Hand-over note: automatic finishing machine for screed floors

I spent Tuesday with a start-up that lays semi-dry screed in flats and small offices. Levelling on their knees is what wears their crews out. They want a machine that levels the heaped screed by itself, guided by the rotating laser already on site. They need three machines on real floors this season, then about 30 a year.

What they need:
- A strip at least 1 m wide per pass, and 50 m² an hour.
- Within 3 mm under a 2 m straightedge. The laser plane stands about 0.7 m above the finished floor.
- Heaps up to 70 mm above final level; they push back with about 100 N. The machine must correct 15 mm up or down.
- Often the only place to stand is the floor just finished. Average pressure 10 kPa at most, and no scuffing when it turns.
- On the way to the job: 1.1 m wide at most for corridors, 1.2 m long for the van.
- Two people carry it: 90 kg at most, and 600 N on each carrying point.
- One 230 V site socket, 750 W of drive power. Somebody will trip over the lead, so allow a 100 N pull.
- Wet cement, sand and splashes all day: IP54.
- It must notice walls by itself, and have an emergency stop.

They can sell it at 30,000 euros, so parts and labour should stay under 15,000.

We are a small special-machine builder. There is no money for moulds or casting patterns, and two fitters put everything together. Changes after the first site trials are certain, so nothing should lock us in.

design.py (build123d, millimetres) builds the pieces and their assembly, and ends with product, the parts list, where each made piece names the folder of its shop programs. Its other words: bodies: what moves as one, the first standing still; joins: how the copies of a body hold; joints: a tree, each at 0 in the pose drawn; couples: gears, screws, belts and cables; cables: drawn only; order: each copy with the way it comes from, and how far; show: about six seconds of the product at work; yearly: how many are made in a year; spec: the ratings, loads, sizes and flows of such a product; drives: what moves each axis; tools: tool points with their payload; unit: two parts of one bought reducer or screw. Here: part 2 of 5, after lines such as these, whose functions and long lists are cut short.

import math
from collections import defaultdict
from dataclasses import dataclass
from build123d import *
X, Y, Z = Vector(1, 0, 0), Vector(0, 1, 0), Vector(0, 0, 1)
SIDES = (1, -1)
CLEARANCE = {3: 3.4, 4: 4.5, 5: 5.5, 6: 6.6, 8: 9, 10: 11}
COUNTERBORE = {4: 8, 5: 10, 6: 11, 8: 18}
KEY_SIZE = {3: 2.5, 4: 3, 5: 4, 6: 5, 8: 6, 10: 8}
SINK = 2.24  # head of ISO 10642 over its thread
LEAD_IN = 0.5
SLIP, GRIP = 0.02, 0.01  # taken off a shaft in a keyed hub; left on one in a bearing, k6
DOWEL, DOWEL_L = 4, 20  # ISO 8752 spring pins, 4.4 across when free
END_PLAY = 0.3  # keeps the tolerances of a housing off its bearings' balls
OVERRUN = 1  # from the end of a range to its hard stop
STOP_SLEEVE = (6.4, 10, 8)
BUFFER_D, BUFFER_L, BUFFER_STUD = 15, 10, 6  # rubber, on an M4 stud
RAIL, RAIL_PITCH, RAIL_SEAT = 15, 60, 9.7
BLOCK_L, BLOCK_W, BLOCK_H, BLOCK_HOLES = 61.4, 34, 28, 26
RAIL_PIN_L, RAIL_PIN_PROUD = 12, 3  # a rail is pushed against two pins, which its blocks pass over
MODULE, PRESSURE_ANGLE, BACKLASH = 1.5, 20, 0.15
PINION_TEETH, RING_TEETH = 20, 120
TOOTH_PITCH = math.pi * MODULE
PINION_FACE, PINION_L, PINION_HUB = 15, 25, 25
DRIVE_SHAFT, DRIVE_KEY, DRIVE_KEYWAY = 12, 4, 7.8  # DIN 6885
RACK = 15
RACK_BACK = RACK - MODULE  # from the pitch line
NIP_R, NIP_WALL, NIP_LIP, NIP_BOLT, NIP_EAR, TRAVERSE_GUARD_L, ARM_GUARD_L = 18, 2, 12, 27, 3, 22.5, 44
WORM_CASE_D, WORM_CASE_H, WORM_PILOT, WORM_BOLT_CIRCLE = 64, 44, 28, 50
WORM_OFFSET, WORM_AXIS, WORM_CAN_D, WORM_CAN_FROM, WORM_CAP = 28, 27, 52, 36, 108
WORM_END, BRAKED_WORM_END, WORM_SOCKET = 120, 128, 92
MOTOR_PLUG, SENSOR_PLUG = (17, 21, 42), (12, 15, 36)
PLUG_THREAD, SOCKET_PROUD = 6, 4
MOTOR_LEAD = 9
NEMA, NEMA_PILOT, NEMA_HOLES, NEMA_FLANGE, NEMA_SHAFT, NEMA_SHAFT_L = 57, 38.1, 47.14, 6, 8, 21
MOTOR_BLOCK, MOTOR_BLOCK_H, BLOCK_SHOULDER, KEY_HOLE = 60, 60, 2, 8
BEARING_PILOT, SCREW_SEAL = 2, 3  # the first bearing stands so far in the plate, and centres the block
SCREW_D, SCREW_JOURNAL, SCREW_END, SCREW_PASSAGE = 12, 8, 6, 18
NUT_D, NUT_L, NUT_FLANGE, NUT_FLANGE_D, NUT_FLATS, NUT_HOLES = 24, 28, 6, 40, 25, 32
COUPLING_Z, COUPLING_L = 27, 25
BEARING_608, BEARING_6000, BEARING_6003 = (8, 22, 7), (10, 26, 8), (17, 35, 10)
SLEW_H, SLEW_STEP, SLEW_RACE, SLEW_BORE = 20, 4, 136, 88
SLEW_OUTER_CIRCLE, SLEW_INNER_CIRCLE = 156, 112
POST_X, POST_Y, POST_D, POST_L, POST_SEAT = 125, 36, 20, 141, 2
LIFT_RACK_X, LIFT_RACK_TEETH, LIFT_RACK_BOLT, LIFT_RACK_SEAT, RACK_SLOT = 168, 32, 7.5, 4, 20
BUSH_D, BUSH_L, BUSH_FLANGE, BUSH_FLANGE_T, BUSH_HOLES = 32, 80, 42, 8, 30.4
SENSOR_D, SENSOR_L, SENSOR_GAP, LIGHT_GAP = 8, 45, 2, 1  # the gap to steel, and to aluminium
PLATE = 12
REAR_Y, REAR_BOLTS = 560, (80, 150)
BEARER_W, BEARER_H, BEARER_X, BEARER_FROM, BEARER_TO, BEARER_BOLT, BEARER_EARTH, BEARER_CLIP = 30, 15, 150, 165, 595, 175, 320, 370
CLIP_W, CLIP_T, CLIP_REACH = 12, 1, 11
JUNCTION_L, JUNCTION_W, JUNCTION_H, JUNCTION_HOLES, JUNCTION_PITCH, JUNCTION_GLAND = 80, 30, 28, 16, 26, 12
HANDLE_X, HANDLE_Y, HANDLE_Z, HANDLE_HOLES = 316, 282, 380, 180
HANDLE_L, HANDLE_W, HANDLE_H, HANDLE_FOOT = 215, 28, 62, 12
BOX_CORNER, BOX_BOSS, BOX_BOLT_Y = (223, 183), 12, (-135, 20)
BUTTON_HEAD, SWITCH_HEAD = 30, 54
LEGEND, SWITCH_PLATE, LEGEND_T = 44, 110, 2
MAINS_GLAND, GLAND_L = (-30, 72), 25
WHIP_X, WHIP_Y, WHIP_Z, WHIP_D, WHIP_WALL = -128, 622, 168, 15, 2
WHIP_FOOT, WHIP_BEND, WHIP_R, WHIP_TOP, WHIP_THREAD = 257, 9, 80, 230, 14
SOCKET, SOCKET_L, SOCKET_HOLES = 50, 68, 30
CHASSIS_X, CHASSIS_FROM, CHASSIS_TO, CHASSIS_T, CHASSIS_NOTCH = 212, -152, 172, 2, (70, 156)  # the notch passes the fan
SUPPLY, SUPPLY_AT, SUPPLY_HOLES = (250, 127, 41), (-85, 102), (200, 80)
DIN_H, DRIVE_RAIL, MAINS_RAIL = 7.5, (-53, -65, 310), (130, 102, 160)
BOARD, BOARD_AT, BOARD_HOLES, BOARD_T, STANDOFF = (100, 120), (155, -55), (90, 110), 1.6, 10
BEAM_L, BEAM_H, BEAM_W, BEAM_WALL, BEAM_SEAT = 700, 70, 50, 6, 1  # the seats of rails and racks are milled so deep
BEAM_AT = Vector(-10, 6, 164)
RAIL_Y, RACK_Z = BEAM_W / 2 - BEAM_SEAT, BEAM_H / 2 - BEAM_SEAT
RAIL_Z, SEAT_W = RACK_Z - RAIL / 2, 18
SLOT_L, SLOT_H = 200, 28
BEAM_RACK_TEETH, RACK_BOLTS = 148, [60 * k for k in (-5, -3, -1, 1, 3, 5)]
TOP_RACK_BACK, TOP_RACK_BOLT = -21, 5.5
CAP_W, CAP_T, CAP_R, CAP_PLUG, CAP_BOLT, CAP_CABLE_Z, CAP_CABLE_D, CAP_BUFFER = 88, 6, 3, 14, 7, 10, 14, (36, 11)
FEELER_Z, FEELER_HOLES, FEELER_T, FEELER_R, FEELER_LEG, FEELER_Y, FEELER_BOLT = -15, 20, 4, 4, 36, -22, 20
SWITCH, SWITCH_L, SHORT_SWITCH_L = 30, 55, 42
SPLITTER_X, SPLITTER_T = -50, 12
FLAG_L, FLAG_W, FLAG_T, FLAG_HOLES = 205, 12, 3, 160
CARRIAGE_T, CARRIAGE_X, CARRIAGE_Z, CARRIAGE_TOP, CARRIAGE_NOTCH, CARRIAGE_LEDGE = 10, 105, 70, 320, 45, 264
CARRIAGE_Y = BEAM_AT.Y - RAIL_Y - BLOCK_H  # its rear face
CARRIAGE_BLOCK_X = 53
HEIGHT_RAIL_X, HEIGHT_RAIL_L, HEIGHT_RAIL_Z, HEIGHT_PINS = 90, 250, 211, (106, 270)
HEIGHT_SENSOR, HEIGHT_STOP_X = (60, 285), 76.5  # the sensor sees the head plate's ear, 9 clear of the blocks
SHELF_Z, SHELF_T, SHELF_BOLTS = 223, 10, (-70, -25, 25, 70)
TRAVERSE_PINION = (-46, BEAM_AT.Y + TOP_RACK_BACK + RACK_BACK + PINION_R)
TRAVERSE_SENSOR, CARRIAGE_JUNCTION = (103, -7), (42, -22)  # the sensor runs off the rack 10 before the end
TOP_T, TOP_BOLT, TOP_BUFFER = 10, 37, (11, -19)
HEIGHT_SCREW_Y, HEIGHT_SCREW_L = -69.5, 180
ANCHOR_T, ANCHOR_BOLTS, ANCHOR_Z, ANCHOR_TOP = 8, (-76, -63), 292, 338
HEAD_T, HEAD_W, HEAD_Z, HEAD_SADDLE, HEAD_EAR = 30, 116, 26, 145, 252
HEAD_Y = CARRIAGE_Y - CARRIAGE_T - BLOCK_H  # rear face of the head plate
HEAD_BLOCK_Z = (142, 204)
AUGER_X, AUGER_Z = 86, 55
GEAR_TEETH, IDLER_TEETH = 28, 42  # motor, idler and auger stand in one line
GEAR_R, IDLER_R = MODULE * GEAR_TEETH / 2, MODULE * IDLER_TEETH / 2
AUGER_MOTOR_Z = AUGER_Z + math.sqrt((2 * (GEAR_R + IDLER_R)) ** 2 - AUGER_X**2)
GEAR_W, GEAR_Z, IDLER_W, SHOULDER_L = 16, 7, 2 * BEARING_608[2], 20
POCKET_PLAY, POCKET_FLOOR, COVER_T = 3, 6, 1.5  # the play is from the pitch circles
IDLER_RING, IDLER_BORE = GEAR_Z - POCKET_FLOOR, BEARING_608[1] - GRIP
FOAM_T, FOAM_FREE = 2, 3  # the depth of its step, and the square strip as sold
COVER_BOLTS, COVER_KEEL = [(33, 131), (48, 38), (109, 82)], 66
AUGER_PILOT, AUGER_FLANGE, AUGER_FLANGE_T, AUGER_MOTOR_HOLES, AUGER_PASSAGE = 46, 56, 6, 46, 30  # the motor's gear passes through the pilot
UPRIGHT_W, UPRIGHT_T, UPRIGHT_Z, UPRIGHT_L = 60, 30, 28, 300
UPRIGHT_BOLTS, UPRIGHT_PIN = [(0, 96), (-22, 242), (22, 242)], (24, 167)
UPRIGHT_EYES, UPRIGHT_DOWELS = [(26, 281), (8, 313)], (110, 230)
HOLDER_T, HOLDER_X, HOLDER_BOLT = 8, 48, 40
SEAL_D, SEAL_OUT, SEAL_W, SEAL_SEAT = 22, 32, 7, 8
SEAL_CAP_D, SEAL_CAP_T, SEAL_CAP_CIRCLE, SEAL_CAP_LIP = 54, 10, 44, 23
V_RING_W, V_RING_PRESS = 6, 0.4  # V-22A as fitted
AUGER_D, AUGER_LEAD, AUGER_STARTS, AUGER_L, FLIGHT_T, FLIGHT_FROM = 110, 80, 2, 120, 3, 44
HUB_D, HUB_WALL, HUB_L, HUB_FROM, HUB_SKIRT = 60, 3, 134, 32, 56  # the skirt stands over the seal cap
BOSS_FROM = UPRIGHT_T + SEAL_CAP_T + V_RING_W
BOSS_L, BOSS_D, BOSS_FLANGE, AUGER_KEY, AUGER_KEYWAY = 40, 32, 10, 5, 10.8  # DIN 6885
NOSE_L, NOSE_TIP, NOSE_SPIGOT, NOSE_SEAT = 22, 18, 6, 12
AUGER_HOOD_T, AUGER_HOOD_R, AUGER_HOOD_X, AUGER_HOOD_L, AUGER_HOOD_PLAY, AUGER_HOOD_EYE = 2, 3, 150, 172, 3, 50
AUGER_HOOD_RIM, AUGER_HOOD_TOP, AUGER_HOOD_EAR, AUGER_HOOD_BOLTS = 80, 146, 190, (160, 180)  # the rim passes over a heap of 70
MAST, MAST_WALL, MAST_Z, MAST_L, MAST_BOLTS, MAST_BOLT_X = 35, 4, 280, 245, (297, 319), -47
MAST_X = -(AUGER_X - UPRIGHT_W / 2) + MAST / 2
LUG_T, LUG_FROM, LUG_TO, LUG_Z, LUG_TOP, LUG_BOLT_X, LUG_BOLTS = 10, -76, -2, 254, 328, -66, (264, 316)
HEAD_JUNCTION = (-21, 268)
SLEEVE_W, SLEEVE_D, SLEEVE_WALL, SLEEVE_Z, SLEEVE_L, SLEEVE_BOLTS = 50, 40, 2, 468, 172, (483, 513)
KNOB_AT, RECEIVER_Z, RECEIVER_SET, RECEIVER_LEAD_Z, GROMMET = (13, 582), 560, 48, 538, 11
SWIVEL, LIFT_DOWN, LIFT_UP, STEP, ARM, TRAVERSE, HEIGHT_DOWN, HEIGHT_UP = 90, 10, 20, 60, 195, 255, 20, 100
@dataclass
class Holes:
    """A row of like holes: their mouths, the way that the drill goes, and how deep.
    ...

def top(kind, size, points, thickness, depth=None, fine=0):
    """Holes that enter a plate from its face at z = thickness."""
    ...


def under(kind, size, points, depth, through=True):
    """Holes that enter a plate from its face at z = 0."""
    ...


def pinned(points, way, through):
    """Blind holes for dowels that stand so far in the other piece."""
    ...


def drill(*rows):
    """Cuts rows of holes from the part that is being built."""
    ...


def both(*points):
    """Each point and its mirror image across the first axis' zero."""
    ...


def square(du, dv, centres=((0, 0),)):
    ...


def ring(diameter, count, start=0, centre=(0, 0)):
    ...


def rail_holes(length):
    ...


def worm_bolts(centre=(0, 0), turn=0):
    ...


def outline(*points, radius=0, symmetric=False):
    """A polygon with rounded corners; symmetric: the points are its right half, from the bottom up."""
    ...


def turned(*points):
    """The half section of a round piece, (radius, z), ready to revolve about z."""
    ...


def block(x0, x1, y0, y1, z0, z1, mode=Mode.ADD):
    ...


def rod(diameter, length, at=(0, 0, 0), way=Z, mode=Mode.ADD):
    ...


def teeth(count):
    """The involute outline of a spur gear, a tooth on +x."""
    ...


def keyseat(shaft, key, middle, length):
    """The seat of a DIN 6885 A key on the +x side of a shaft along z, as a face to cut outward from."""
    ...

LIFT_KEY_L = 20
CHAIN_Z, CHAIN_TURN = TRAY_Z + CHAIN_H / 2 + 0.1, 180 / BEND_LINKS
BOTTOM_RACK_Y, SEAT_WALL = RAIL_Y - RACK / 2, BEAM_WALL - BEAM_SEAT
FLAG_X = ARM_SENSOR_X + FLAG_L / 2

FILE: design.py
BEAM_HOLES = dict(
    **{f"rails {s}": Holes("tapped", 4, [(x, s * RAIL_Y, k * RAIL_Z) for k in SIDES for x in rail_holes(BEAM_L)[::k]], Y * -s, SEAT_WALL) for s in SIDES},
    rear=Holes("tapped", 4, [(x, BEAM_W / 2, 0) for x in (SPLITTER_X, FLAG_X - FLAG_HOLES / 2, FLAG_X + FLAG_HOLES / 2)], -Y, BEAM_WALL),
    top_rack=Holes("tapped", 4, [(x, TOP_RACK_BACK + TOP_RACK_BOLT, RACK_Z) for x in RACK_BOLTS], -Z, SEAT_WALL),
    bottom_rack=Holes("tapped", 4, [(x, BOTTOM_RACK_Y, -RACK_Z) for x in RACK_BOLTS], Z, SEAT_WALL),
    **{f"caps {s}": Holes("sunk", 4, both((BEAM_L / 2 - CAP_BOLT, 0, s * BEAM_H / 2)), Z * -s, BEAM_WALL) for s in SIDES},
)
BEAM_SEATS = [  # a point on the shoulder, the way that the seat runs from it, and the way that it looks
    *[(Vector(0, s * RAIL_Y, k * (RAIL_Z - RAIL / 2)), Z * k, Y * s) for s in SIDES for k in SIDES],
    (Vector(0, TOP_RACK_BACK, RACK_Z), Y, Z),
    (Vector(0, RAIL_Y - RACK, -RACK_Z), Y, -Z),
]


def make_beam():
    """Each rail and rack lies on a milled seat, against its shoulder."""
    with BuildPart() as part:
        with BuildSketch(Plane.YZ):
            Rectangle(BEAM_W, BEAM_H)
            Rectangle(BEAM_W - 2 * BEAM_WALL, BEAM_H - 2 * BEAM_WALL, mode=Mode.SUBTRACT)
        extrude(amount=BEAM_L / 2, both=True)
        with Locations(*[Plane(shoulder, x_dir=across, z_dir=up) for shoulder, across, up in BEAM_SEATS]):
            Box(SEAT_W, BEAM_L, BEAM_SEAT, align=(Align.MIN, Align.CENTER, Align.MIN), mode=Mode.SUBTRACT)
        with BuildSketch(Plane.XZ):
            SlotOverall(SLOT_L, SLOT_H)
        extrude(amount=BEAM_W, mode=Mode.SUBTRACT)
        drill(*BEAM_HOLES.values())
    return part.part


FLAG_DRILLING = dict(beam=top("sunk", 4, both((FLAG_HOLES / 2, 0)), FLAG_T))


def make_arm_flag():
    """Covers the arm's home switch for the left half of the stroke, so that the controller always knows the way to the middle"""
    with BuildPart() as part:
        block(-FLAG_L / 2, FLAG_L / 2, -FLAG_W / 2, FLAG_W / 2, 0, FLAG_T)
        drill(*FLAG_DRILLING.values())
    return part.part


PLUG_W, PLUG_H = BEAM_W - 2 * BEAM_WALL - 0.4, BEAM_H - 2 * BEAM_WALL - 0.4
CAP_HOLES = dict(
    feeler=top("blind", 4, both((FEELER_HOLES / 2 - 3, FEELER_Z)), CAP_T, 8),
    buffers=top("tapped", 4, square(2 * CAP_BUFFER[0], 2 * CAP_BUFFER[1]), CAP_T),
    cable=top("plain", CAP_CABLE_D, [(0, CAP_CABLE_Z)], CAP_T, CAP_T + CAP_PLUG),
    **{f"beam {s}": Holes("blind", 4, [(0, s * PLUG_H / 2, -CAP_BOLT)], Y * -s, 7.5) for s in SIDES},
)
CAP_HOLES["cable"].through = True


def make_beam_cap():
    """Shuts the tube's end, and carries a buffer for each of the four rails."""
    with BuildPart() as part:
        with BuildSketch():
            RectangleRounded(CAP_W, BEAM_H, CAP_R)
        extrude(amount=CAP_T)
        with BuildSketch():
            RectangleRounded(PLUG_W, PLUG_H, CAP_R + 1)
        extrude(amount=-CAP_PLUG)
        chamfer(part.faces().sort_by(Axis.Z)[0].edges(), LEAD_IN)
        drill(*CAP_HOLES.values())
    return part.part


FEELER_HEEL = 14
FEELER_BRACKET_HOLES = dict(
    cap=top("clear", 4, both((FEELER_HOLES / 2 - 3, 0)), FEELER_T),
    switch=Holes("tapped", 4, [(FEELER_Y, s * FEELER_HOLES / 2, FEELER_BOLT) for s in SIDES], X, FEELER_T),
)


def make_feeler_bracket():
    with BuildPart() as part:
        with BuildSketch(Plane.XZ) as sketch:
            Polygon((FEELER_HEEL, 0), (FEELER_HEEL, FEELER_T), (FEELER_Y + FEELER_T, FEELER_T), (FEELER_Y + FEELER_T, FEELER_LEG), (FEELER_Y, FEELER_LEG), (FEELER_Y, 0), align=None)
            fillet(sketch.vertices().sort_by_distance((FEELER_Y + FEELER_T, FEELER_T, 0))[0], FEELER_R)
            fillet(sketch.vertices().sort_by_distance((FEELER_Y, 0, 0))[0], FEELER_R + FEELER_T)
        extrude(amount=SWITCH / 2, both=True)
        drill(*FEELER_BRACKET_HOLES.values())
    return part.part


# ---------------------------------------------------------------- carriage

CARRIAGE_BLOCKS = square(2 * CARRIAGE_BLOCK_X, 2 * RAIL_Z, [(0, BEAM_AT.Z)])
HEIGHT_STOPS = both((HEIGHT_STOP_X, HEAD_BLOCK_Z[0] - BLOCK_L / 2 - HEIGHT_DOWN - OVERRUN - STOP_SLEEVE[1] / 2))
CARRIAGE_HOLES = dict(
    stops=top("tapped", 6, HEIGHT_STOPS, CARRIAGE_T),
    sensor=top("tapped", SENSOR_D, [HEIGHT_SENSOR], CARRIAGE_T, fine=1),
    blocks=top("bored", 4, square(BLOCK_HOLES, BLOCK_HOLES, CARRIAGE_BLOCKS), CARRIAGE_T),
    shelf=top("bored", 5, [(x, SHELF_Z + SHELF_T / 2) for x in SHELF_BOLTS], CARRIAGE_T),
    rails=top("tapped", 4, both(*[(HEIGHT_RAIL_X, HEIGHT_RAIL_Z + z) for z in rail_holes(HEIGHT_RAIL_L)]), CARRIAGE_T),
    pins=top("dowel", DOWEL, both(*[(HEIGHT_RAIL_X - (RAIL + DOWEL) / 2, z) for z in HEIGHT_PINS]), CARRIAGE_T),
    anchor=top("tapped", 5, [(x, ANCHOR_Z) for x in ANCHOR_BOLTS], CARRIAGE_T),
    top_plate=Holes("blind", 5, both((TOP_BOLT, CARRIAGE_LEDGE, CARRIAGE_T / 2)), -Y, 14),
)


def make_carriage_plate():
    """Runs on the beam's front rails and carries the upright ones; its arch keeps it out of the heap"""
    with BuildPart() as part:
        extrude(outline((58, 112), (66, CARRIAGE_Z), (CARRIAGE_X, CARRIAGE_Z), (CARRIAGE_X, CARRIAGE_TOP), (CARRIAGE_NOTCH, CARRIAGE_TOP),
                        (CARRIAGE_NOTCH, CARRIAGE_LEDGE), radius=2, symmetric=True), CARRIAGE_T, Z)
        drill(*CARRIAGE_HOLES.values())
    return part.part


SHELF_HOLES = dict(
    pilot=top("seat", WORM_PILOT, [TRAVERSE_PINION], SHELF_T),
    sensor=top("tapped", SENSOR_D, [TRAVERSE_SENSOR], SHELF_T, fine=1),
    junction=top("tapped", 4, [(CARRIAGE_JUNCTION[0] + s * JUNCTION_HOLES / 2, CARRIAGE_JUNCTION[1]) for s in SIDES], SHELF_T),
    guard=top("tapped", 4, [(TRAVERSE_PINION[0] + s * NIP_BOLT, TRAVERSE_PINION[1]) for s in SIDES], SHELF_T),
    motor=under("sunk", 6, worm_bolts(TRAVERSE_PINION), SHELF_T),
    carriage=Holes("blind", 5, [(x, CARRIAGE_Y, SHELF_T / 2) for x in SHELF_BOLTS], Y, 13.5),
)


def make_motor_shelf():
    """Reaches over the beam with the traverse motor"""
    (x, y), reach, right = TRAVERSE_PINION, WORM_CASE_D / 2 + 4, TRAVERSE_SENSOR[0] + 10
    with BuildPart() as part:
        extrude(outline((x - reach, CARRIAGE_Y), (right, CARRIAGE_Y), (right, TRAVERSE_SENSOR[1] + 11), (x + reach + 20, TRAVERSE_SENSOR[1] + 11), (x + reach, y + reach - 8),
                        (x - reach, y + reach - 8), radius=3), SHELF_T, Z)
        drill(*SHELF_HOLES.values())
    return part.part


TOP_HOLES = dict(
    motor=top("tapped", 5, square(NEMA_HOLES, NEMA_HOLES), TOP_T),
    pilot=top("seat", BEARING_608[1], [(0, 0)], TOP_T, BEARING_PILOT),
    seal=top("seat", SCREW_PASSAGE, [(0, 0)], TOP_T),
    buffers=top("tapped", 4, both(TOP_BUFFER), TOP_T),
    carriage=top("clear", 5, both((TOP_BOLT, CARRIAGE_Y - CARRIAGE_T / 2 - HEIGHT_SCREW_Y)), TOP_T),
)


def make_top_plate():
    """Carries the height screw's motor block"""
    half, wing = MOTOR_BLOCK / 2, CARRIAGE_NOTCH - 2
    with BuildPart() as part:
        extrude(outline((half, -half), (half, 0), (wing, 10), (wing, half), radius=2, symmetric=True), TOP_T, Z)
        drill(*TOP_HOLES.values())
    return part.part


ANCHOR_HOLES = dict(
    carriage=under("clear", 5, [(x, ANCHOR_Z) for x in ANCHOR_BOLTS], ANCHOR_T),
    chain=under("tapped", 4, [(x, CHAIN_Z) for x in ANCHOR_BOLTS], ANCHOR_T),
)


def make_chain_anchor():
    with BuildPart() as part:
        left, right = ANCHOR_BOLTS[0] - 8, ANCHOR_BOLTS[1] + 8
        extrude(outline((left, ANCHOR_Z - 9), (right, ANCHOR_Z - 9), (right, ANCHOR_TOP), (left, ANCHOR_TOP), radius=3), ANCHOR_T, Z)
        drill(*ANCHOR_HOLES.values())
    return part.part


# ---------------------------------------------------------------- head

AUGERS = both((AUGER_X, AUGER_Z))
IDLERS = both((AUGER_X / 2, (AUGER_Z + AUGER_MOTOR_Z) / 2))
GEAR_TRAIN = [(AUGERS[0], GEAR_R), (IDLERS[0], IDLER_R), ((0, AUGER_MOTOR_Z), GEAR_R), (IDLERS[1], IDLER_R), (AUGERS[1], GEAR_R)]
HEAD_BLOCKS = both(*[(HEIGHT_RAIL_X, z) for z in HEAD_BLOCK_Z])
POCKET_DEPTH, COVER_SCREWS = HEAD_T - POCKET_FLOOR, [*both(*COVER_BOLTS), (0, COVER_KEEL)]
HEAD_HOLES = dict(
    blocks=top("bored", 4, square(BLOCK_HOLES, BLOCK_HOLES, HEAD_BLOCKS), HEAD_T),
    pins=top("blind", 4, both((AUGER_X + UPRIGHT_PIN[0], UPRIGHT_PIN[1])), HEAD_T, 12),
    dowels=pinned(both(*[(AUGER_X, z, HEAD_T) for z in UPRIGHT_DOWELS]), -Z, DOWEL_L / 2),
    shafts=Holes("plain", AUGER_PASSAGE, [(*p, HEAD_T) for p in AUGERS], -Z, POCKET_FLOOR),
    reliefs=top("plain", BEARING_6003[1] + 1, AUGERS, HEAD_T, END_PLAY),
    pilot=Holes("seat", AUGER_PILOT, [(0, AUGER_MOTOR_Z, HEAD_T)], -Z, POCKET_FLOOR),
    uprights=under("bored", 6, both(*[(AUGER_X + x, z) for x, z in UPRIGHT_BOLTS]), HEAD_T),
    cover=under("blind", 4, COVER_SCREWS, 8.5),
    idlers=Holes("dowel", BEARING_608[0], [(*p, HEAD_T) for p in IDLERS], -Z, POCKET_FLOOR),
    motor_top=top("blind", 4, both((AUGER_MOTOR_HOLES / 2, AUGER_MOTOR_Z + AUGER_MOTOR_HOLES / 2)), HEAD_T, 8.5),
    motor_foot=Holes("tapped", 4, both((AUGER_MOTOR_HOLES / 2, AUGER_MOTOR_Z - AUGER_MOTOR_HOLES / 2, HEAD_T)), -Z, POCKET_FLOOR),
    holder=Holes("blind", 5, both((HOLDER_BOLT, HEAD_SADDLE, HEAD_T / 2)), -Y, 14),
)


def gear_pocket(margin=0):
    with BuildSketch(mode=Mode.PRIVATE) as sketch:
        for centre, radius in GEAR_TRAIN:
            with Locations(centre):
                Circle(radius + POCKET_PLAY + margin)
    return sketch.sketch


def head_outline():
    inner = AUGER_X - UPRIGHT_W / 2
    return outline((10, 56), (32, HEAD_Z), (HEAD_W, HEAD_Z), (HEAD_W, HEAD_EAR), (inner, HEAD_EAR), (inner, HEAD_SADDLE), radius=8, symmetric=True)


def make_head_plate():
    """Joins the uprights, and holds the auger motor and, in its pocket, five gears that run in grease."""
    with BuildPart() as part:
        extrude(head_outline(), HEAD_T, Z)
        extrude(gear_pocket(), POCKET_DEPTH, Z, mode=Mode.SUBTRACT)
        extrude(gear_pocket(FOAM_FREE), FOAM_T, Z, mode=Mode.SUBTRACT)
        drill(*HEAD_HOLES.values())
    return part.part


COVER_HOLES = dict(head=under("clear", 4, COVER_SCREWS, COVER_T))


def cover_outline():
    return outline((11, 58), (33, HEAD_Z + 1), (HEAD_W - 1, HEAD_Z + 1), (HEAD_W - 1, 89), (84, 89), (80, 102), (72, 110.5), (72, 114), (34, HEAD_SADDLE - 1), radius=2, symmetric=True)


def make_gear_cover():
    """Shuts the gear pocket"""
    with BuildPart() as part:
        extrude(cover_outline(), COVER_T, Z)
        drill(*COVER_HOLES.values())
    return part.part


def make_gear_gasket():
    """Foam strip, laid in the step round the gear pocket"""
    with BuildPart() as part:
        extrude(gear_pocket(FOAM_FREE), FOAM_FREE, Z)
        extrude(gear_pocket(), FOAM_FREE, Z, mode=Mode.SUBTRACT)
    return part.part


def make_auger_gear():
    """Keyed to the motor, and to each auger"""
    with BuildPart() as part:
        extrude(teeth(GEAR_TEETH), GEAR_W, Z)
        drill(top("seat", DRIVE_SHAFT, [(0, 0)], GEAR_W))
        block(0, DRIVE_KEYWAY, -DRIVE_KEY / 2, DRIVE_KEY / 2, 0, GEAR_W, Mode.SUBTRACT)
    return part.part


def make_idler_gear():
    """Runs on two bearings between the motor's gear and an auger's"""
    with BuildPart() as part:
        extrude(teeth(IDLER_TEETH), IDLER_W, Z)
        drill(under("seat", IDLER_BORE, [(0, 0)], IDLER_W))
    return part.part


def upright_holes(side):
    """side: 1 right, -1 left, which also carries the mast."""
    lug = [(LUG_BOLT_X + AUGER_X, z) for z in LUG_BOLTS] if side < 0 else []
    return dict(
        bearings=top("seat", BEARING_6003[1], [(0, AUGER_Z)], UPRIGHT_T),
        cap=top("blind", 3, ring(SEAL_CAP_CIRCLE, 4, 45, (0, AUGER_Z)), UPRIGHT_T, 8.5),
        hood=top("blind", 4, [(0, z) for z in AUGER_HOOD_BOLTS], UPRIGHT_T, 8),
        pin=top("clear", 4, [(side * UPRIGHT_PIN[0], UPRIGHT_PIN[1])], UPRIGHT_T),
        **{f"eye {d}": top("plain", d, [(0, z)], UPRIGHT_T) for d, z in UPRIGHT_EYES},
        head=under("blind", 6, UPRIGHT_BOLTS + lug, 13.5),
        **({"top": Holes("tapped", 6, [(0, UPRIGHT_Z + UPRIGHT_L, UPRIGHT_T / 2)], -Y, 12.5)} if side > 0 else {}),
        dowels=pinned([(0, z, 0) for z in UPRIGHT_DOWELS], Z, DOWEL_L / 2),
    )


def make_upright(side):
    with BuildPart() as part:
        block(-UPRIGHT_W / 2, UPRIGHT_W / 2, UPRIGHT_Z, UPRIGHT_Z + UPRIGHT_L, 0, UPRIGHT_T)
        drill(*upright_holes(side).values())
    return part.part


def make_right_upright():
    return make_upright(1)


def make_left_upright():
    return make_upright(-1)


HOLDER_Y = HEAD_Y - HEAD_T / 2 - HEIGHT_SCREW_Y
HOLDER_HOLES = dict(
    screw=top("plain", SCREW_D + 2, [(0, 0)], HOLDER_T),
    nut=top("tapped", 4, both((NUT_HOLES / 2, 0)), HOLDER_T),
    head=top("clear", 5, both((HOLDER_BOLT, HOLDER_Y)), HOLDER_T),
)


def make_nut_holder():
    """Hangs the head on the height screw's nut"""
    with BuildPart() as part:
        extrude(outline((HOLDER_X, HOLDER_Y - 12), (HOLDER_X, HOLDER_Y + 15), (NUT_FLANGE_D / 2 + 2, NUT_FLATS / 2 - 1), radius=3, symmetric=True), HOLDER_T, Z)
        drill(*HOLDER_HOLES.values())
    return part.part


# The auger's round pieces lie along z, which is zero at the upright's rear face.
SHAFT_REAR, SHAFT_STEP, SHAFT_FRONT = 0.5 - GEAR_Z - GEAR_W, -4, BOSS_FROM + BOSS_L - 2
GEAR_KEY, BOSS_KEY = (-GEAR_Z - GEAR_W / 2 + 0.5, 14), (BOSS_FROM + BOSS_L / 2 - 1, 28)  # middle, length
SHAFT_REAR_PROFILE = [((DRIVE_SHAFT - SLIP) / 2 - LEAD_IN, SHAFT_REAR), ((DRIVE_SHAFT - SLIP) / 2, SHAFT_REAR + LEAD_IN), ((DRIVE_SHAFT - SLIP) / 2, SHAFT_STEP),
                      (BEARING_6003[0] / 2 - LEAD_IN, SHAFT_STEP), (BEARING_6003[0] / 2, SHAFT_STEP + LEAD_IN), (BEARING_6003[0] / 2, UPRIGHT_T), (SEAL_D / 2, UPRIGHT_T)]
SHAFT_FRONT_PROFILE = [((BEARING_6003[0] - SLIP) / 2 - LEAD_IN, SHAFT_FRONT), ((BEARING_6003[0] - SLIP) / 2, SHAFT_FRONT - LEAD_IN), ((BEARING_6003[0] - SLIP) / 2, BOSS_FROM),
                       (SEAL_D / 2 - LEAD_IN, BOSS_FROM), (SEAL_D / 2, BOSS_FROM - 1.5)]
SHAFT_HOLES = dict(gear=Holes("blind", 5, [(0, 0, SHAFT_REAR)], Z, 12), nose=Holes("blind", 8, [(0, 0, SHAFT_FRONT)], -Z, 17))


def make_auger_shaft():
    """The land under the seals is hardened; it and the auger's seat are ground."""
    with BuildPart() as part:
        revolve(turned((0, SHAFT_REAR), *SHAFT_REAR_PROFILE, *reversed(SHAFT_FRONT_PROFILE), (0, SHAFT_FRONT)), Axis.Z)
        drill(*SHAFT_HOLES.values())
        extrude(keyseat(DRIVE_SHAFT, DRIVE_KEY, *GEAR_KEY), DRIVE_KEY, X, mode=Mode.SUBTRACT)
        extrude(keyseat(BEARING_6003[0], AUGER_KEY, *BOSS_KEY), AUGER_KEY, X, mode=Mode.SUBTRACT)
    return part.part


SPACER_BORE = BEARING_6003[0] + 0.5


def make_ring(length):
    with BuildPart() as part:
        with BuildSketch():
            Circle(SEAL_D / 2)
            Circle(SPACER_BORE / 2, mode=Mode.SUBTRACT)
        extrude(amount=length)
    return part.part


def make_bearing_spacer():
    return make_ring(UPRIGHT_T - 2 * BEARING_6003[2])


def make_gear_spacer():
    return make_ring(GEAR_Z)


SEAL_CAP_HOLES = dict(upright=top("sunk", 3, ring(SEAL_CAP_CIRCLE, 4, 45), SEAL_CAP_T))


def make_seal_cap():
    """Retains the front bearing and holds the lip seal behind a wall, on which the V-ring runs; the room between the two seals is packed with grease."""
    with BuildPart() as part:
        revolve(turned((0, 0), (SEAL_CAP_D / 2, 0), (SEAL_CAP_D / 2, SEAL_CAP_T), (0, SEAL_CAP_T)), Axis.Z)
        drill(under("seat", SEAL_OUT, [(0, 0)], SEAL_SEAT, through=False), top("plain", SEAL_CAP_LIP, [(0, 0)], SEAL_CAP_T), *SEAL_CAP_HOLES.values())
    return part.part


SKIRT_L = BOSS_FROM + BOSS_FLANGE - HUB_FROM


def make_auger_tube():
    """Its bored end takes the boss against a shoulder, and makes a labyrinth with the seal cap."""
    with BuildPart() as part:
        with BuildSketch():
            Circle(HUB_D / 2)
            Circle(HUB_D / 2 - HUB_WALL, mode=Mode.SUBTRACT)
        extrude(amount=HUB_L)
        drill(under("seat", HUB_SKIRT, [(0, 0)], SKIRT_L, through=False))
    return part.part


HUB_FIT, BOSS_FIT = HUB_D / 2 - HUB_WALL - 0.1, HUB_SKIRT / 2 - SLIP
BOSS_PROFILE = [(BOSS_D / 2 - LEAD_IN, BOSS_L), (BOSS_D / 2, BOSS_L - LEAD_IN), (BOSS_D / 2, BOSS_FLANGE), (BOSS_FIT, BOSS_FLANGE), (BOSS_FIT, 0)]


def make_auger_boss():
    """Welded into the tube, and keyed to the shaft"""
    with BuildPart() as part:
        revolve(turned((0, BOSS_L), *BOSS_PROFILE, (0, 0)), Axis.Z)
        drill(under("seat", BEARING_6003[0], [(0, 0)], BOSS_L))
        block(0, AUGER_KEYWAY, -AUGER_KEY / 2, AUGER_KEY / 2, 0, BOSS_L, Mode.SUBTRACT)
    return part.part


NOSE_BACK = [(HUB_FIT - LEAD_IN, -NOSE_SPIGOT), (HUB_FIT, LEAD_IN - NOSE_SPIGOT), (HUB_FIT, 0), (HUB_D / 2, 0)]
NOSE_BORE, NOSE_ARC, NOSE_RIM = 14, 60, 2


def make_auger_nose():
    """A domed cone that opens the heap; its screw clamps the auger to the shaft."""
    with BuildPart() as part:
        with BuildSketch(Plane.XZ):
            with BuildLine():
                Polyline((HUB_D / 2, NOSE_RIM), *reversed(NOSE_BACK), (0, -NOSE_SPIGOT), (0, NOSE_L), (NOSE_TIP / 2, NOSE_L))
                RadiusArc((NOSE_TIP / 2, NOSE_L), (HUB_D / 2, NOSE_RIM), NOSE_ARC)
            make_face()
        revolve(axis=Axis.Z)
        drill(top("plain", NOSE_BORE, [(0, 0)], NOSE_L, NOSE_L - NOSE_SEAT), top("clear", 8, [(0, 0)], NOSE_L, NOSE_L + NOSE_SPIGOT))
    return part.part


def helical(inner, outer, low, high, angle):
    """A strip between two heights over the auger's helix, swept along it to each side of +x."""
    start = Rot(0, 0, -angle / 2) * Pos(0, 0, -AUGER_LEAD * angle / 720)
    path = Edge.make_helix(AUGER_LEAD, AUGER_LEAD * angle / 360, (inner + outer) / 2)
    steep = lambda r: math.hypot(1, AUGER_LEAD / (2 * math.pi * r))
    section = turned(*[(r, z * steep(r)) for r, z in ((inner, low), (outer, low), (outer, high), (inner, high))])
    return Solid.sweep(start * section.face(), start * path, is_frenet=True)


FLIGHT_ANGLE, FLIGHT_ROOT = 179, HUB_D / 2 + 0.1


def make_flight():
    """Half a turn of one of the auger's two blades; the ends leave a gap for the butt weld. It is hardened against the sand."""
    with BuildPart() as part:
        add(helical(FLIGHT_ROOT, AUGER_D / 2, -FLIGHT_T / 2, FLIGHT_T / 2, FLIGHT_ANGLE))
    return part.part


AUGER_HOOD_HOLES = dict(uprights=top("clear", 4, both(*[(AUGER_X, z) for z in AUGER_HOOD_BOLTS]), AUGER_HOOD_T))


def make_auger_hood():
    """Keeps boots and hands off the blades; its rear wall is cut out, so that it slides on over augers and motor"""
    t, half = AUGER_HOOD_T, AUGER_HOOD_X
    with BuildPart() as part:
        block(-half, half, AUGER_HOOD_RIM, AUGER_HOOD_TOP, 0, AUGER_HOOD_L)
        fillet([e for e in part.edges() if e.center().Y > AUGER_HOOD_RIM + 1 and e.center().Z > 1], AUGER_HOOD_R)
        block(t - half, half - t, AUGER_HOOD_RIM, AUGER_HOOD_TOP - t, t, AUGER_HOOD_L - t, Mode.SUBTRACT)
        for s in SIDES:
            block(s * (AUGER_X - 20), s * (AUGER_X + 16), AUGER_HOOD_TOP - t, AUGER_HOOD_EAR, 0, t)
            rod(AUGER_D + 2 * AUGER_HOOD_PLAY, t, (s * AUGER_X, AUGER_Z, 0), mode=Mode.SUBTRACT)
        rod(AUGER_HOOD_EYE, t, (0, AUGER_MOTOR_Z, 0), mode=Mode.SUBTRACT)
        drill(*AUGER_HOOD_HOLES.values())
    return part.part


LUG_HOLES = dict(
    upright=under("clear", 6, [(LUG_BOLT_X, z) for z in LUG_BOLTS], LUG_T),
    mast=under("tapped", 5, [(MAST_BOLT_X, z) for z in MAST_BOLTS], LUG_T),
    junction=under("tapped", 4, [(HEAD_JUNCTION[0] + s * FEELER_HOLES / 2, HEAD_JUNCTION[1]) for s in SIDES], LUG_T),
)


def make_mast_lug():
    """Holds the mast and the head's junction to the left upright"""
    with BuildPart() as part:
        extrude(outline((LUG_FROM, LUG_Z), (LUG_TO, LUG_Z), (LUG_TO, MAST_Z), (MAST_X + MAST / 2, LUG_TOP), (LUG_FROM, LUG_TOP), radius=3), LUG_T, Z)
        drill(*LUG_HOLES.values())
    return part.part


MAST_HOLES = dict(
    lug=Holes("clear", 5, [(MAST_BOLT_X - MAST_X, -MAST / 2, z - MAST_Z) for z in MAST_BOLTS], Y, MAST),
    holder=Holes("tapped", 4, [(0, MAST / 2, z - MAST_Z) for z in SLEEVE_BOLTS], -Y, MAST_WALL),
)


def make_mast():
    with BuildPart() as part:
        with BuildSketch():
            Rectangle(MAST, MAST)
            Rectangle(MAST - 2 * MAST_WALL, MAST - 2 * MAST_WALL, mode=Mode.SUBTRACT)
        extrude(amount=MAST_L)
        drill(*MAST_HOLES.values())
    return part.part


SLEEVE_HOLES = dict(
    mast=Holes("clear", 4, [(0, SLEEVE_D / 2, z - SLEEVE_Z) for z in SLEEVE_BOLTS], -Y, SLEEVE_WALL),
    lead=Holes("plain", GROMMET, [(-SLEEVE_W / 2, 0, RECEIVER_LEAD_Z - SLEEVE_Z)], X, SLEEVE_WALL),
)


def knob_slot():
    with BuildSketch(Plane((KNOB_AT[0], -SLEEVE_D / 2, KNOB_AT[1] + RECEIVER_SET / 2 - SLEEVE_Z), x_dir=Z, z_dir=-Y), mode=Mode.PRIVATE) as sketch:
        SlotCenterToCenter(RECEIVER_SET, CLEARANCE[6])
    return sketch.sketch


def make_receiver_holder():
    """The receiver is slid to the laser's plane and clamped by its knob in the slot"""
    with BuildPart() as part:
        with BuildSketch():
            Rectangle(SLEEVE_W, SLEEVE_D)
            Rectangle(SLEEVE_W - 2 * SLEEVE_WALL, SLEEVE_D - 2 * SLEEVE_WALL, mode=Mode.SUBTRACT)
        extrude(amount=SLEEVE_L)
        extrude(knob_slot(), SLEEVE_WALL, Y, mode=Mode.SUBTRACT)
        drill(*SLEEVE_HOLES.values())
    return part.part


# ---------------------------------------------------------------- control box: made pieces


def din_bolts(rail):
    return [(rail[0] + s * (rail[2] / 2 - 8), rail[1]) for s in SIDES]


BOX_BOLTS = both(*[(BEARER_X, y) for y in BOX_BOLT_Y])
STANDOFF_D, CLINCH_D, EARTH_AT = 4.2, 5.4, (190, 30)
CHASSIS_HOLES = dict(
    box=top("clear", 6, BOX_BOLTS, CHASSIS_T),
    supply=under("clear", 4, square(*SUPPLY_HOLES, [SUPPLY_AT]), CHASSIS_T),
    nuts=under("plain", CLINCH_D, [*din_bolts(DRIVE_RAIL), *din_bolts(MAINS_RAIL), EARTH_AT], CHASSIS_T),
    standoffs=top("plain", STANDOFF_D, square(*BOARD_HOLES, [BOARD_AT]), CHASSIS_T),
)


def make_mounting_plate():
    """Carries the electrics"""
    with BuildPart() as part:
        x, y = CHASSIS_NOTCH
        extrude(outline((CHASSIS_X, CHASSIS_FROM), (CHASSIS_X, y), (x, y), (x - 20, CHASSIS_TO), (-CHASSIS_X, CHASSIS_TO), (-CHASSIS_X, CHASSIS_FROM), radius=10), CHASSIS_T, Z)
        drill(*CHASSIS_HOLES.values())
    return part.part


BOARD_DRILLING = dict(standoffs=top("plain", 3.2, square(*BOARD_HOLES), BOARD_T))


def make_controller_board():
    """Microcontroller, drive bus and 24 V inputs"""
    with BuildPart() as part:
        with BuildSketch():
            Rectangle(*BOARD)
        extrude(amount=BOARD_T)
        drill(*BOARD_DRILLING.values())
    return part.part


def make_legend(size, head):
    """Stuck on the lid round the head of a device, which seals on the lid itself."""
    with BuildPart() as part:
        with BuildSketch():
            RectangleRounded(size, size, 3)
            Circle(head / 2 + 0.5, mode=Mode.SUBTRACT)
        extrude(amount=LEGEND_T)
    return part.part


def make_legend_plate():
    return make_legend(LEGEND, BUTTON_HEAD)


def make_switch_plate():
    return make_legend(SWITCH_PLATE, SWITCH_HEAD)


WHIP_KNEE = Vector(WHIP_R * (1 - math.cos(math.radians(WHIP_BEND))), 0, WHIP_FOOT + WHIP_R * math.sin(math.radians(WHIP_BEND)))
WHIP_WAY = Z.rotate(Axis.Y, WHIP_BEND)
WHIP_END = WHIP_KNEE + WHIP_WAY * WHIP_TOP


SOCKET_BORE = REAR_Y + PLATE + SOCKET_L - WHIP_Y  # from the rear face
SOCKET_DRILLING = dict(
    mast=top("plain", WHIP_D + 0.5, [(0, 0)], SOCKET),
    plate=Holes("blind", 6, [(x, SOCKET_BORE - SOCKET_L, z) for x, z in square(SOCKET_HOLES, SOCKET_HOLES, [(0, SOCKET / 2)])], Y, 15),
    grubs=Holes("tapped", 6, [(0, SOCKET_BORE, (SOCKET + s * SOCKET_HOLES) / 2) for s in SIDES], -Y, SOCKET_BORE - WHIP_D / 2 + 1),
)


def make_mast_socket():
    """Takes a pull on the supply lead into the rear plate"""
    with BuildPart() as part:
        block(-SOCKET / 2, SOCKET / 2, SOCKET_BORE - SOCKET_L, SOCKET_BORE, 0, SOCKET)
        drill(*SOCKET_DRILLING.values())
    return part.part


def make_cable_mast():
    """Lifts the supply lead clear of the fresh screed."""
    with BuildPart() as part:
        with BuildLine():
            Line((0, 0, 0), (0, 0, WHIP_FOOT))
            TangentArc((0, 0, WHIP_FOOT), WHIP_KNEE, tangent=Z)
            Line(WHIP_KNEE, WHIP_END)
        with BuildSketch():
            Circle(WHIP_D / 2)
            Circle(WHIP_D / 2 - WHIP_WALL, mode=Mode.SUBTRACT)
        sweep()
    return part.part


# ---------------------------------------------------------------- bought: fasteners and bearings


def socket(size, z, depth):
    with BuildSketch(Plane.XY.offset(z), mode=Mode.PRIVATE) as sketch:
        RegularPolygon(size / 2, 6, major_radius=False)
    extrude(sketch.sketch, depth, -Z, mode=Mode.SUBTRACT)


def make_cap_screw(m, length):
    head = {3: 5.5, 4: 7, 5: 8.5, 6: 10, 8: 13}[m] / 2
    with BuildPart() as part:
        revolve(turned((0, -length), (m / 2, -length), (m / 2, 0), (head, 0), (head, m), (0, m)), Axis.Z)
        socket(KEY_SIZE[m], m, 0.55 * m)
    return part.part


def make_sunk_screw(m, length):
    with BuildPart() as part:
        revolve(turned((0, -length), (m / 2, -length), (m / 2, -(SINK - 1) * m / 2), (SINK * m / 2, 0), (0, 0)), Axis.Z)
        socket({3: 2, 4: 2.5, 5: 3, 6: 4, 10: 6, 8: 5}[m], 0, 0.4 * m)
    return part.part


def make_button_screw(m, length):
    head, high = {2.9: 5.6, 3: 5.7, 3.5: 7, 4: 7.6, 5: 9.5, 6: 10.5, 8: 14}[m] / 2, 0.55 * m
    with BuildPart() as part:
        with BuildSketch(Plane.XZ):
            with BuildLine():
                Polyline((0.4 * m, high), (0, high), (0, -length), (m / 2, -length), (m / 2, 0), (head, 0), (head, 0.08 * m))
                RadiusArc((head, 0.08 * m), (0.4 * m, high), -1.1 * m)
            make_face()
        revolve(axis=Axis.Z)
        socket(0.6 * m, high, 0.33 * m)
    return part.part


def make_set_screw(m, length):
    with BuildPart() as part:
        rod(m, length, way=-Z)
        socket(m / 2, 0, m / 2)
    return part.part


def make_nut(m, flats, high):
    with BuildPart() as part:
        with BuildSketch():
            RegularPolygon(flats / 2, 6, major_radius=False)
            Circle(m / 2, mode=Mode.SUBTRACT)
        extrude(amount=high)
    return part.part

def make_lock_nut():
    with BuildPart() as part:
        add(make_nut(8, 13, 6.8))
        revolve(turned((4, 6.8), (6.1, 6.8), (5.2, 9.2), (4, 9.2)), Axis.Z)
    return part.part


def make_tube(bore, outside, length):
    """Washers, standoffs, seals and the rings of a bearing."""
    with BuildPart() as part:
        with BuildSketch():
            Circle(outside / 2)
            Circle(bore / 2, mode=Mode.SUBTRACT)
        extrude(amount=length)
    return part.part


def race(bearing):
    return round(bearing[0] + 0.32 * (bearing[1] - bearing[0]), 1)


def make_inner_ring(bearing):
    return make_tube(bearing[0], race(bearing), bearing[2])


def make_outer_ring(bearing):
    return make_tube(race(bearing) + 0.1, bearing[1], bearing[2])


def make_key(size, length):
    with BuildPart() as part:
        with BuildSketch():
            SlotOverall(length, size)
        extrude(amount=size)
    return part.part


def make_dowel():
    with BuildPart() as part:
        add(make_tube(DOWEL - 1.6, DOWEL, DOWEL_L))
        block(0, DOWEL, -0.15, 0.15, 0, DOWEL_L, Mode.SUBTRACT)
    return part.part


def make_clinch_nut():
    with BuildPart() as part:
        revolve(turned((2, -0.9), (CLINCH_D / 2, -0.9), (CLINCH_D / 2, 0), (3.95, 0), (3.95, 2), (2, 2)), Axis.Z)
    return part.part


def make_grommet(hole):
    """Pushed into a hole or a tube's end, where its barb is squeezed; its lip lies on z = 0."""
    r = hole / 2
    with BuildPart() as part:
        revolve(turned((r - 1.3, -6), (r - 0.3, -6), (r + 0.4, -3), (r + 0.4, -2), (r, -2), (r, 0), (r + 2, 0), (r + 1.5, 2), (r - 1.3, 2)), Axis.Z)
    return part.part


def make_earth_lug():
    with BuildPart() as part:
        add(make_tube(4.3, 8, 0.8))
        block(-2, 2, 3, 16, 0, 0.8)
        rod(5, 8, (0, 8, 2.9), Y)
    return part.part


def make_buffer():
    """The rubber below z = 0, its stud above."""
    with BuildPart() as part:
        rod(BUFFER_D, BUFFER_L, way=-Z)
        rod(4, BUFFER_STUD)
    return part.part


def make_shoulder_screw():
    """ISO 7379, with the underside of its head on z = 0."""
    with BuildPart() as part:
        revolve(turned((0, -SHOULDER_L - 11), (3, -SHOULDER_L - 11), (3, -SHOULDER_L), (4 - SLIP / 2, -SHOULDER_L), (4 - SLIP / 2, 0), (6.5, 0), (6.5, 5.5), (0, 5.5)), Axis.Z)
        socket(4, 5.5, 3.3)
    return part.part


def make_rail_pin():
    with BuildPart() as part:
        rod(DOWEL, RAIL_PIN_L)
        chamfer(part.edges().filter_by(GeomType.CIRCLE), 0.4)
    return part.part


def make_v_ring():
    """Its lip presses on the face at z = 0."""
    r = SEAL_D / 2
    with BuildPart() as part:
        revolve(turned((r, V_RING_W), (r, 1.5), (r + 3.5, -V_RING_PRESS), (r + 4, 0.2), (r + 1.5, 2), (r + 4, 2.5), (r + 4, V_RING_W)), Axis.Z)
    return part.part


def make_blanking_plug():
    """Its ribs are squeezed in the hole; its lip lies on z = 0."""
    r = KEY_HOLE / 2
    with BuildPart() as part:
        revolve(turned((0, -6), (r - 0.4, -6), (r + 0.3, -3), (r + 0.3, -2), (r, -2), (r, 0), (r + 1.5, 0), (r + 1.5, 1.5), (0, 1.5)), Axis.Z)
    return part.part


CLIP_BOLT = top("clear", 4, [(0, 0)], 2 * CLIP_T)
CLIP_EYE = Vector(CLIP_REACH, 0, MOTOR_LEAD / 2 + CLIP_T)


def make_cable_clip():
    """A P-clip round a motor's lead, which runs along y"""
    with BuildPart() as part:
        block(-CLIP_W / 2, CLIP_REACH, -CLIP_W / 2, CLIP_W / 2, 0, 2 * CLIP_T)
        rod(MOTOR_LEAD + 2 * CLIP_T - 0.2, CLIP_W, CLIP_EYE - Y * CLIP_W / 2, Y)
        rod(MOTOR_LEAD, CLIP_W, CLIP_EYE - Y * CLIP_W / 2, Y, Mode.SUBTRACT)
        drill(CLIP_BOLT)
    return part.part


def sockets(plug, way, *points):
    """The threads of sockets that stand on a face and look that way."""
    return Holes("tapped", plug[0], [tuple(Vector(p) + way * SOCKET_PROUD) for p in points], -way, PLUG_THREAD + 1, fine=1)


def add_sockets(row):
    for p in row.at:
        rod(row.size + 3, row.depth + 1, p, row.way)
    drill(row)


def make_cable_plug(size, diameter, length):
    """Screwed into its socket by the knurled ring; the lead leaves at its tail."""
    r = diameter / 2
    with BuildPart() as part:
        revolve(turned((0, -PLUG_THREAD), (size / 2, -PLUG_THREAD), (size / 2, 0), (r, 0), (r, 12), (r - 1, 12), (r - 1, length - 10), (r - 3, length), (0, length)), Axis.Z)
    return part.part


def make_gland():
    with BuildPart() as part:
        revolve(turned((4.6, -8), (8, -8), (8, 0), (7.6, 0), (7.6, 5.5), (10.6, 5.5), (10.6, 19), (7.6, GLAND_L), (4.6, GLAND_L)), Axis.Z)
        add(make_nut(15, 19, 3.5))
    return part.part


# ---------------------------------------------------------------- bought: guides and gearing


def rail_section(play):
    half = RAIL / 2 + play
    return Plane.YZ * outline((half, 0), (half, 7 + play), (half - 2, 9 + play), (half - 2, 10.5 - play), (half, 12.5 - play), (half, RAIL + play), symmetric=True)


def rail_bolts(length):
    return Holes("clear", 4, [(x, 0, RAIL_SEAT) for x in rail_holes(length)], -Z, RAIL_SEAT)


def make_rail(length):
    with BuildPart() as part:
        extrude(rail_section(0), length / 2, X, both=True)
        drill(rail_bolts(length), top("plain", 7.5, [(x, 0) for x in rail_holes(length)], RAIL, RAIL - RAIL_SEAT))
    return part.part


BLOCK_TAPS = top("tapped", 4, square(BLOCK_HOLES, BLOCK_HOLES), BLOCK_H, 5)


def make_ball_block():
    with BuildPart() as part:
        block(-19.7, 19.7, -BLOCK_W / 2, BLOCK_W / 2, 4.3, BLOCK_H)
        block(-BLOCK_L / 2, BLOCK_L / 2, 0.5 - BLOCK_W / 2, BLOCK_W / 2 - 0.5, 4.3, BLOCK_H - 1)
        extrude(rail_section(0.04), BLOCK_L, X, both=True, mode=Mode.SUBTRACT)
        drill(BLOCK_TAPS)
    return part.part


TOP_RACK_HOLES = Holes("bored", 4, [(x, TOP_RACK_BOLT - RACK_BACK, RACK / 2) for x in RACK_BOLTS], -Z, RACK)
BOTTOM_RACK_HOLES = Holes("bored", 4, [(x, -2.5, 0) for x in RACK_BOLTS], -Y, RACK_BACK - 2.5)
LIFT_RACK_L = LIFT_RACK_TEETH * TOOTH_PITCH
LIFT_RACK_TAP = Holes("tapped", 6, [(-LIFT_RACK_L / 2, -LIFT_RACK_BOLT, 0)], X, 17)


def make_rack(count, *holes):
    """Along x, with its pitch line on y = 0, its teeth toward +y and a gap in its middle."""
    slope, half, points = math.tan(math.radians(PRESSURE_ANGLE)), TOOTH_PITCH / 4, []
    for k in range(count):
        x = (k + 0.5 - count / 2) * TOOTH_PITCH
        points += [(x + s * (half - y * slope), y) for s, y in ((-1, -1.25 * MODULE), (-1, MODULE), (1, MODULE), (1, -1.25 * MODULE))]
    end = count * TOOTH_PITCH / 2
    with BuildPart() as part:
        extrude(outline((-end, -RACK_BACK), (-end, -1.25 * MODULE), *points, (end, -1.25 * MODULE), (end, -RACK_BACK)), RACK / 2, Z, both=True)
        drill(*holes)
    return part.part


def make_bottom_rack():
    return make_rack(BEAM_RACK_TEETH, BOTTOM_RACK_HOLES, Holes("plain", COUNTERBORE[4], [(x, MODULE, 0) for x in RACK_BOLTS], -Y, 4))


SLEW_OUTER_TAPS = under("tapped", 6, ring(SLEW_OUTER_CIRCLE, 8), 13)
SLEW_INNER_TAPS = top("tapped", 6, ring(SLEW_INNER_CIRCLE, 6), SLEW_STEP + SLEW_H, 13)


def slew_race(play):
    r, z = SLEW_RACE / 2 + play, (SLEW_STEP + SLEW_H) / 2
    return [(r, SLEW_STEP), (r, z - 3), (r + 3, z), (r, z + 3), (r, SLEW_STEP + SLEW_H)]


def make_slewing_outer():
    with BuildPart() as part:
        extrude(teeth(RING_TEETH), SLEW_H, Z)
        revolve(turned((0, 0), (SLEW_RACE / 2 + 0.05, 0), *slew_race(0.05)[1:], (0, SLEW_STEP + SLEW_H)), Axis.Z, mode=Mode.SUBTRACT)
        drill(SLEW_OUTER_TAPS)
    return part.part


def make_slewing_inner():
    with BuildPart() as part:
        revolve(turned((SLEW_BORE / 2, SLEW_STEP), *slew_race(0), (SLEW_BORE / 2, SLEW_STEP + SLEW_H)), Axis.Z)
        drill(SLEW_INNER_TAPS)
    return part.part


POST_TAPS = [under("tapped", 8, [(0, 0)], 20), top("tapped", 8, [(0, 0)], POST_L, 20)]


def make_post():
    r = (POST_D - SLIP) / 2
    with BuildPart() as part:
        revolve(turned((0, 0), (r - LEAD_IN, 0), (r, LEAD_IN), (r, POST_L - 1), (r - 1, POST_L), (0, POST_L)), Axis.Z)
        drill(*POST_TAPS)
    return part.part


BUSH_BOLTS = Holes("clear", 5, [(u, v, -BUSH_FLANGE_T) for u, v in square(BUSH_HOLES, BUSH_HOLES)], Z, BUSH_FLANGE_T)


def make_ball_bushing():
    with BuildPart() as part:
        with BuildSketch():
            RectangleRounded(BUSH_FLANGE, BUSH_FLANGE, 5)
        extrude(amount=-BUSH_FLANGE_T)
        rod(BUSH_D - SLIP, BUSH_L - BUSH_FLANGE_T)
        drill(BUSH_BOLTS, Holes("plain", POST_D + SLIP, [(0, 0, -BUSH_FLANGE_T)], Z, BUSH_L))
    return part.part


STEP_SCREW_L, STEP_SCREW_NOSE = REAR_Y + PLATE + 0.5, 20


def make_ball_screw(length, nose=0):
    """The drive end above z = 0; below its bearing shoulder a plain land for the seal, then the ball track; nose: a journal at the far end."""
    with BuildPart() as part:
        rod(SCREW_END, COUPLING_Z + 11)
        rod(SCREW_JOURNAL, COUPLING_Z - 0.5 + length + nose, (0, 0, -length - nose))
        rod(SCREW_D, length - BEARING_PILOT, (0, 0, -length))
    return part.part


NUT_BOLTS = top("clear", 4, both((NUT_HOLES / 2, 0)), NUT_FLANGE)
NUT_BOLTS_UNDER = under("clear", 4, both((NUT_HOLES / 2, 0)), NUT_FLANGE)


def make_ball_nut():
    with BuildPart() as part:
        with BuildSketch():
            Circle(NUT_FLANGE_D / 2)
            Rectangle(NUT_FLANGE_D, NUT_FLATS, mode=Mode.INTERSECT)
        extrude(amount=NUT_FLANGE)
        rod(NUT_D - SLIP, NUT_L - NUT_FLANGE, way=-Z)
        drill(NUT_BOLTS, top("plain", SCREW_D + 0.06, [(0, 0)], NUT_FLANGE, NUT_L))
    return part.part


def make_coupling():
    with BuildPart() as part:
        revolve(turned((SCREW_END / 2, 0), (12.5, 0), (12.5, 8), (10.5, 9), (10.5, 16), (12.5, 17), (12.5, COUPLING_L), (NEMA_SHAFT / 2, COUPLING_L), (NEMA_SHAFT / 2, 11.5), (SCREW_END / 2, 11.5)), Axis.Z)
    return part.part


# ---------------------------------------------------------------- bought: motors

WORM_TAPS = Holes("tapped", 6, [(u, v, 0) for u, v in worm_bolts()], -Z, 14)
WORM_OUTPUT_D = 18
SIDE_SOCKET = {s: sockets(MOTOR_PLUG, X * s, (WORM_OFFSET + s * (WORM_CAN_D / 2 - 1), WORM_SOCKET, -WORM_AXIS)) for s in SIDES}
END_SOCKET = sockets(MOTOR_PLUG, Y, (WORM_OFFSET, WORM_END, -WORM_AXIS))


def make_worm_case(end, socket_row):
    """The flange at z = 0 and the output toward +z; the motor lies along y, with its encoder, and its brake if it has one, under the end cap."""
    with BuildPart() as part:
        rod(WORM_CASE_D, WORM_CASE_H, way=-Z)
        fillet(part.edges().filter_by(GeomType.CIRCLE).sort_by(Axis.Z)[0], 6)
        rod(WORM_PILOT - SLIP, 2)
        axis = Vector(WORM_OFFSET, 0, -WORM_AXIS)
        rod(33, 2 * WORM_CAN_FROM - 2, axis - Y * (WORM_CAN_FROM - 2), Y)
        r = WORM_CAN_D / 2
        section = turned((0, WORM_CAN_FROM), (r, WORM_CAN_FROM), (r, WORM_CAN_FROM + 6), (r - 1, WORM_CAN_FROM + 6), (r - 1, WORM_CAP - 3), (r - 4, WORM_CAP), (20, WORM_CAP), (20, end - 2), (18, end), (0, end))
        revolve(Plane(axis, x_dir=X, z_dir=Y) * section, Axis(axis, Y))
        add_sockets(socket_row)
        drill(WORM_TAPS, Holes("plain", WORM_OUTPUT_D + 0.06, [(0, 0, 2)], -Z, WORM_CASE_H + 2))
    return part.part


def make_worm_output(length):
    """The output shaft with its key; a pinion sits flush with its end."""
    with BuildPart() as part:
        rod(WORM_OUTPUT_D, WORM_CASE_H + length - PINION_L, (0, 0, -WORM_CASE_H))
        rod(DRIVE_SHAFT - SLIP, length)
        extrude(keyseat(DRIVE_SHAFT, DRIVE_KEY, length - PINION_L / 2, LIFT_KEY_L), DRIVE_KEY, X)
    return part.part


def make_worm_sleeve():
    with BuildPart() as part:
        rod(WORM_OUTPUT_D, WORM_CASE_H, way=-Z)
        rod(DRIVE_SHAFT, WORM_CASE_H, way=-Z, mode=Mode.SUBTRACT)
        block(0, DRIVE_KEYWAY, -DRIVE_KEY / 2, DRIVE_KEY / 2, 0, -WORM_CASE_H, Mode.SUBTRACT)
    return part.part


NEMA_BOLTS = top("plain", 5.2, square(NEMA_HOLES, NEMA_HOLES), NEMA_FLANGE)


def stepper_socket(length):
    return sockets(MOTOR_PLUG, -X, (-NEMA / 2, 0, length - 11))


def make_stepper(length):
    with BuildPart() as part:
        with BuildSketch():
            RectangleRounded(NEMA, NEMA, 4)
        extrude(amount=length)
        with BuildSketch(Plane.XY.offset(NEMA_FLANGE)):
            with Locations(*square(NEMA, NEMA)):
                RectangleRounded(21, 21, 5)
        extrude(amount=length, mode=Mode.SUBTRACT)
        with BuildSketch(Plane.XY.offset(54)):  # the seam of the encoder's cap
            Rectangle(NEMA + 2, NEMA + 2)
            Rectangle(NEMA - 2, NEMA - 2, mode=Mode.SUBTRACT)
        extrude(amount=1.5, mode=Mode.SUBTRACT)
        rod(NEMA_PILOT - 0.05, 1.6, way=-Z)
        add_sockets(stepper_socket(length))
        drill(NEMA_BOLTS, Holes("plain", NEMA_SHAFT + 0.06, [(0, 0, -1.6)], Z, 52))
    return part.part


def make_stepper_rotor():
    with BuildPart() as part:
        rod(NEMA_SHAFT, 50 + NEMA_SHAFT_L, (0, 0, -NEMA_SHAFT_L))
    return part.part


AUGER_MOTOR_L = 120
AUGER_MOTOR_BOLTS = top("clear", 4, square(AUGER_MOTOR_HOLES, AUGER_MOTOR_HOLES), AUGER_FLANGE_T)
AUGER_OUTPUT_TAP = Holes("tapped", 5, [(0, 0, SHAFT_REAR)], Z, 13)


def make_auger_motor():
    """Flange, planetary gear, motor can and end shield along +z."""
    with BuildPart() as part:
        end = AUGER_MOTOR_L
        revolve(turned((0, -3), (AUGER_PILOT / 2 - 0.02, -3), (AUGER_PILOT / 2 - 0.02, 0), (21, 0), (21, 14), (19, 16), (19, 22), (22.5, 24), (22.5, end - 12), (21.5, end - 12), (21.5, end - 10),
                       (22.5, end - 10), (22.5, end - 3), (20, end), (9, end), (8, end + 3), (4, end + 3), (4, end), (0, end)), Axis.Z)
        slab(AUGER_FLANGE, AUGER_FLANGE, 5, 0, AUGER_FLANGE_T)
        drill(AUGER_MOTOR_BOLTS, Holes("plain", 15.06, [(0, 0, -3)], Z, 23), top("plain", 6, ring(30, 2, 30), end, 3))
    return part.part


def make_auger_output():
    with BuildPart() as part:
        rod(15, 19.5 + GEAR_Z, (0, 0, -GEAR_Z))
        rod(DRIVE_SHAFT - SLIP, -SHAFT_REAR, way=-Z)
        extrude(keyseat(DRIVE_SHAFT, DRIVE_KEY, *GEAR_KEY), DRIVE_KEY, X)
        drill(AUGER_OUTPUT_TAP)
    return part.part


# ---------------------------------------------------------------- bought: handles, box, chain

HANDLE_BOLTS = Holes("clear", 8, both((HANDLE_HOLES / 2, 0, HANDLE_FOOT)), -Z, HANDLE_FOOT)
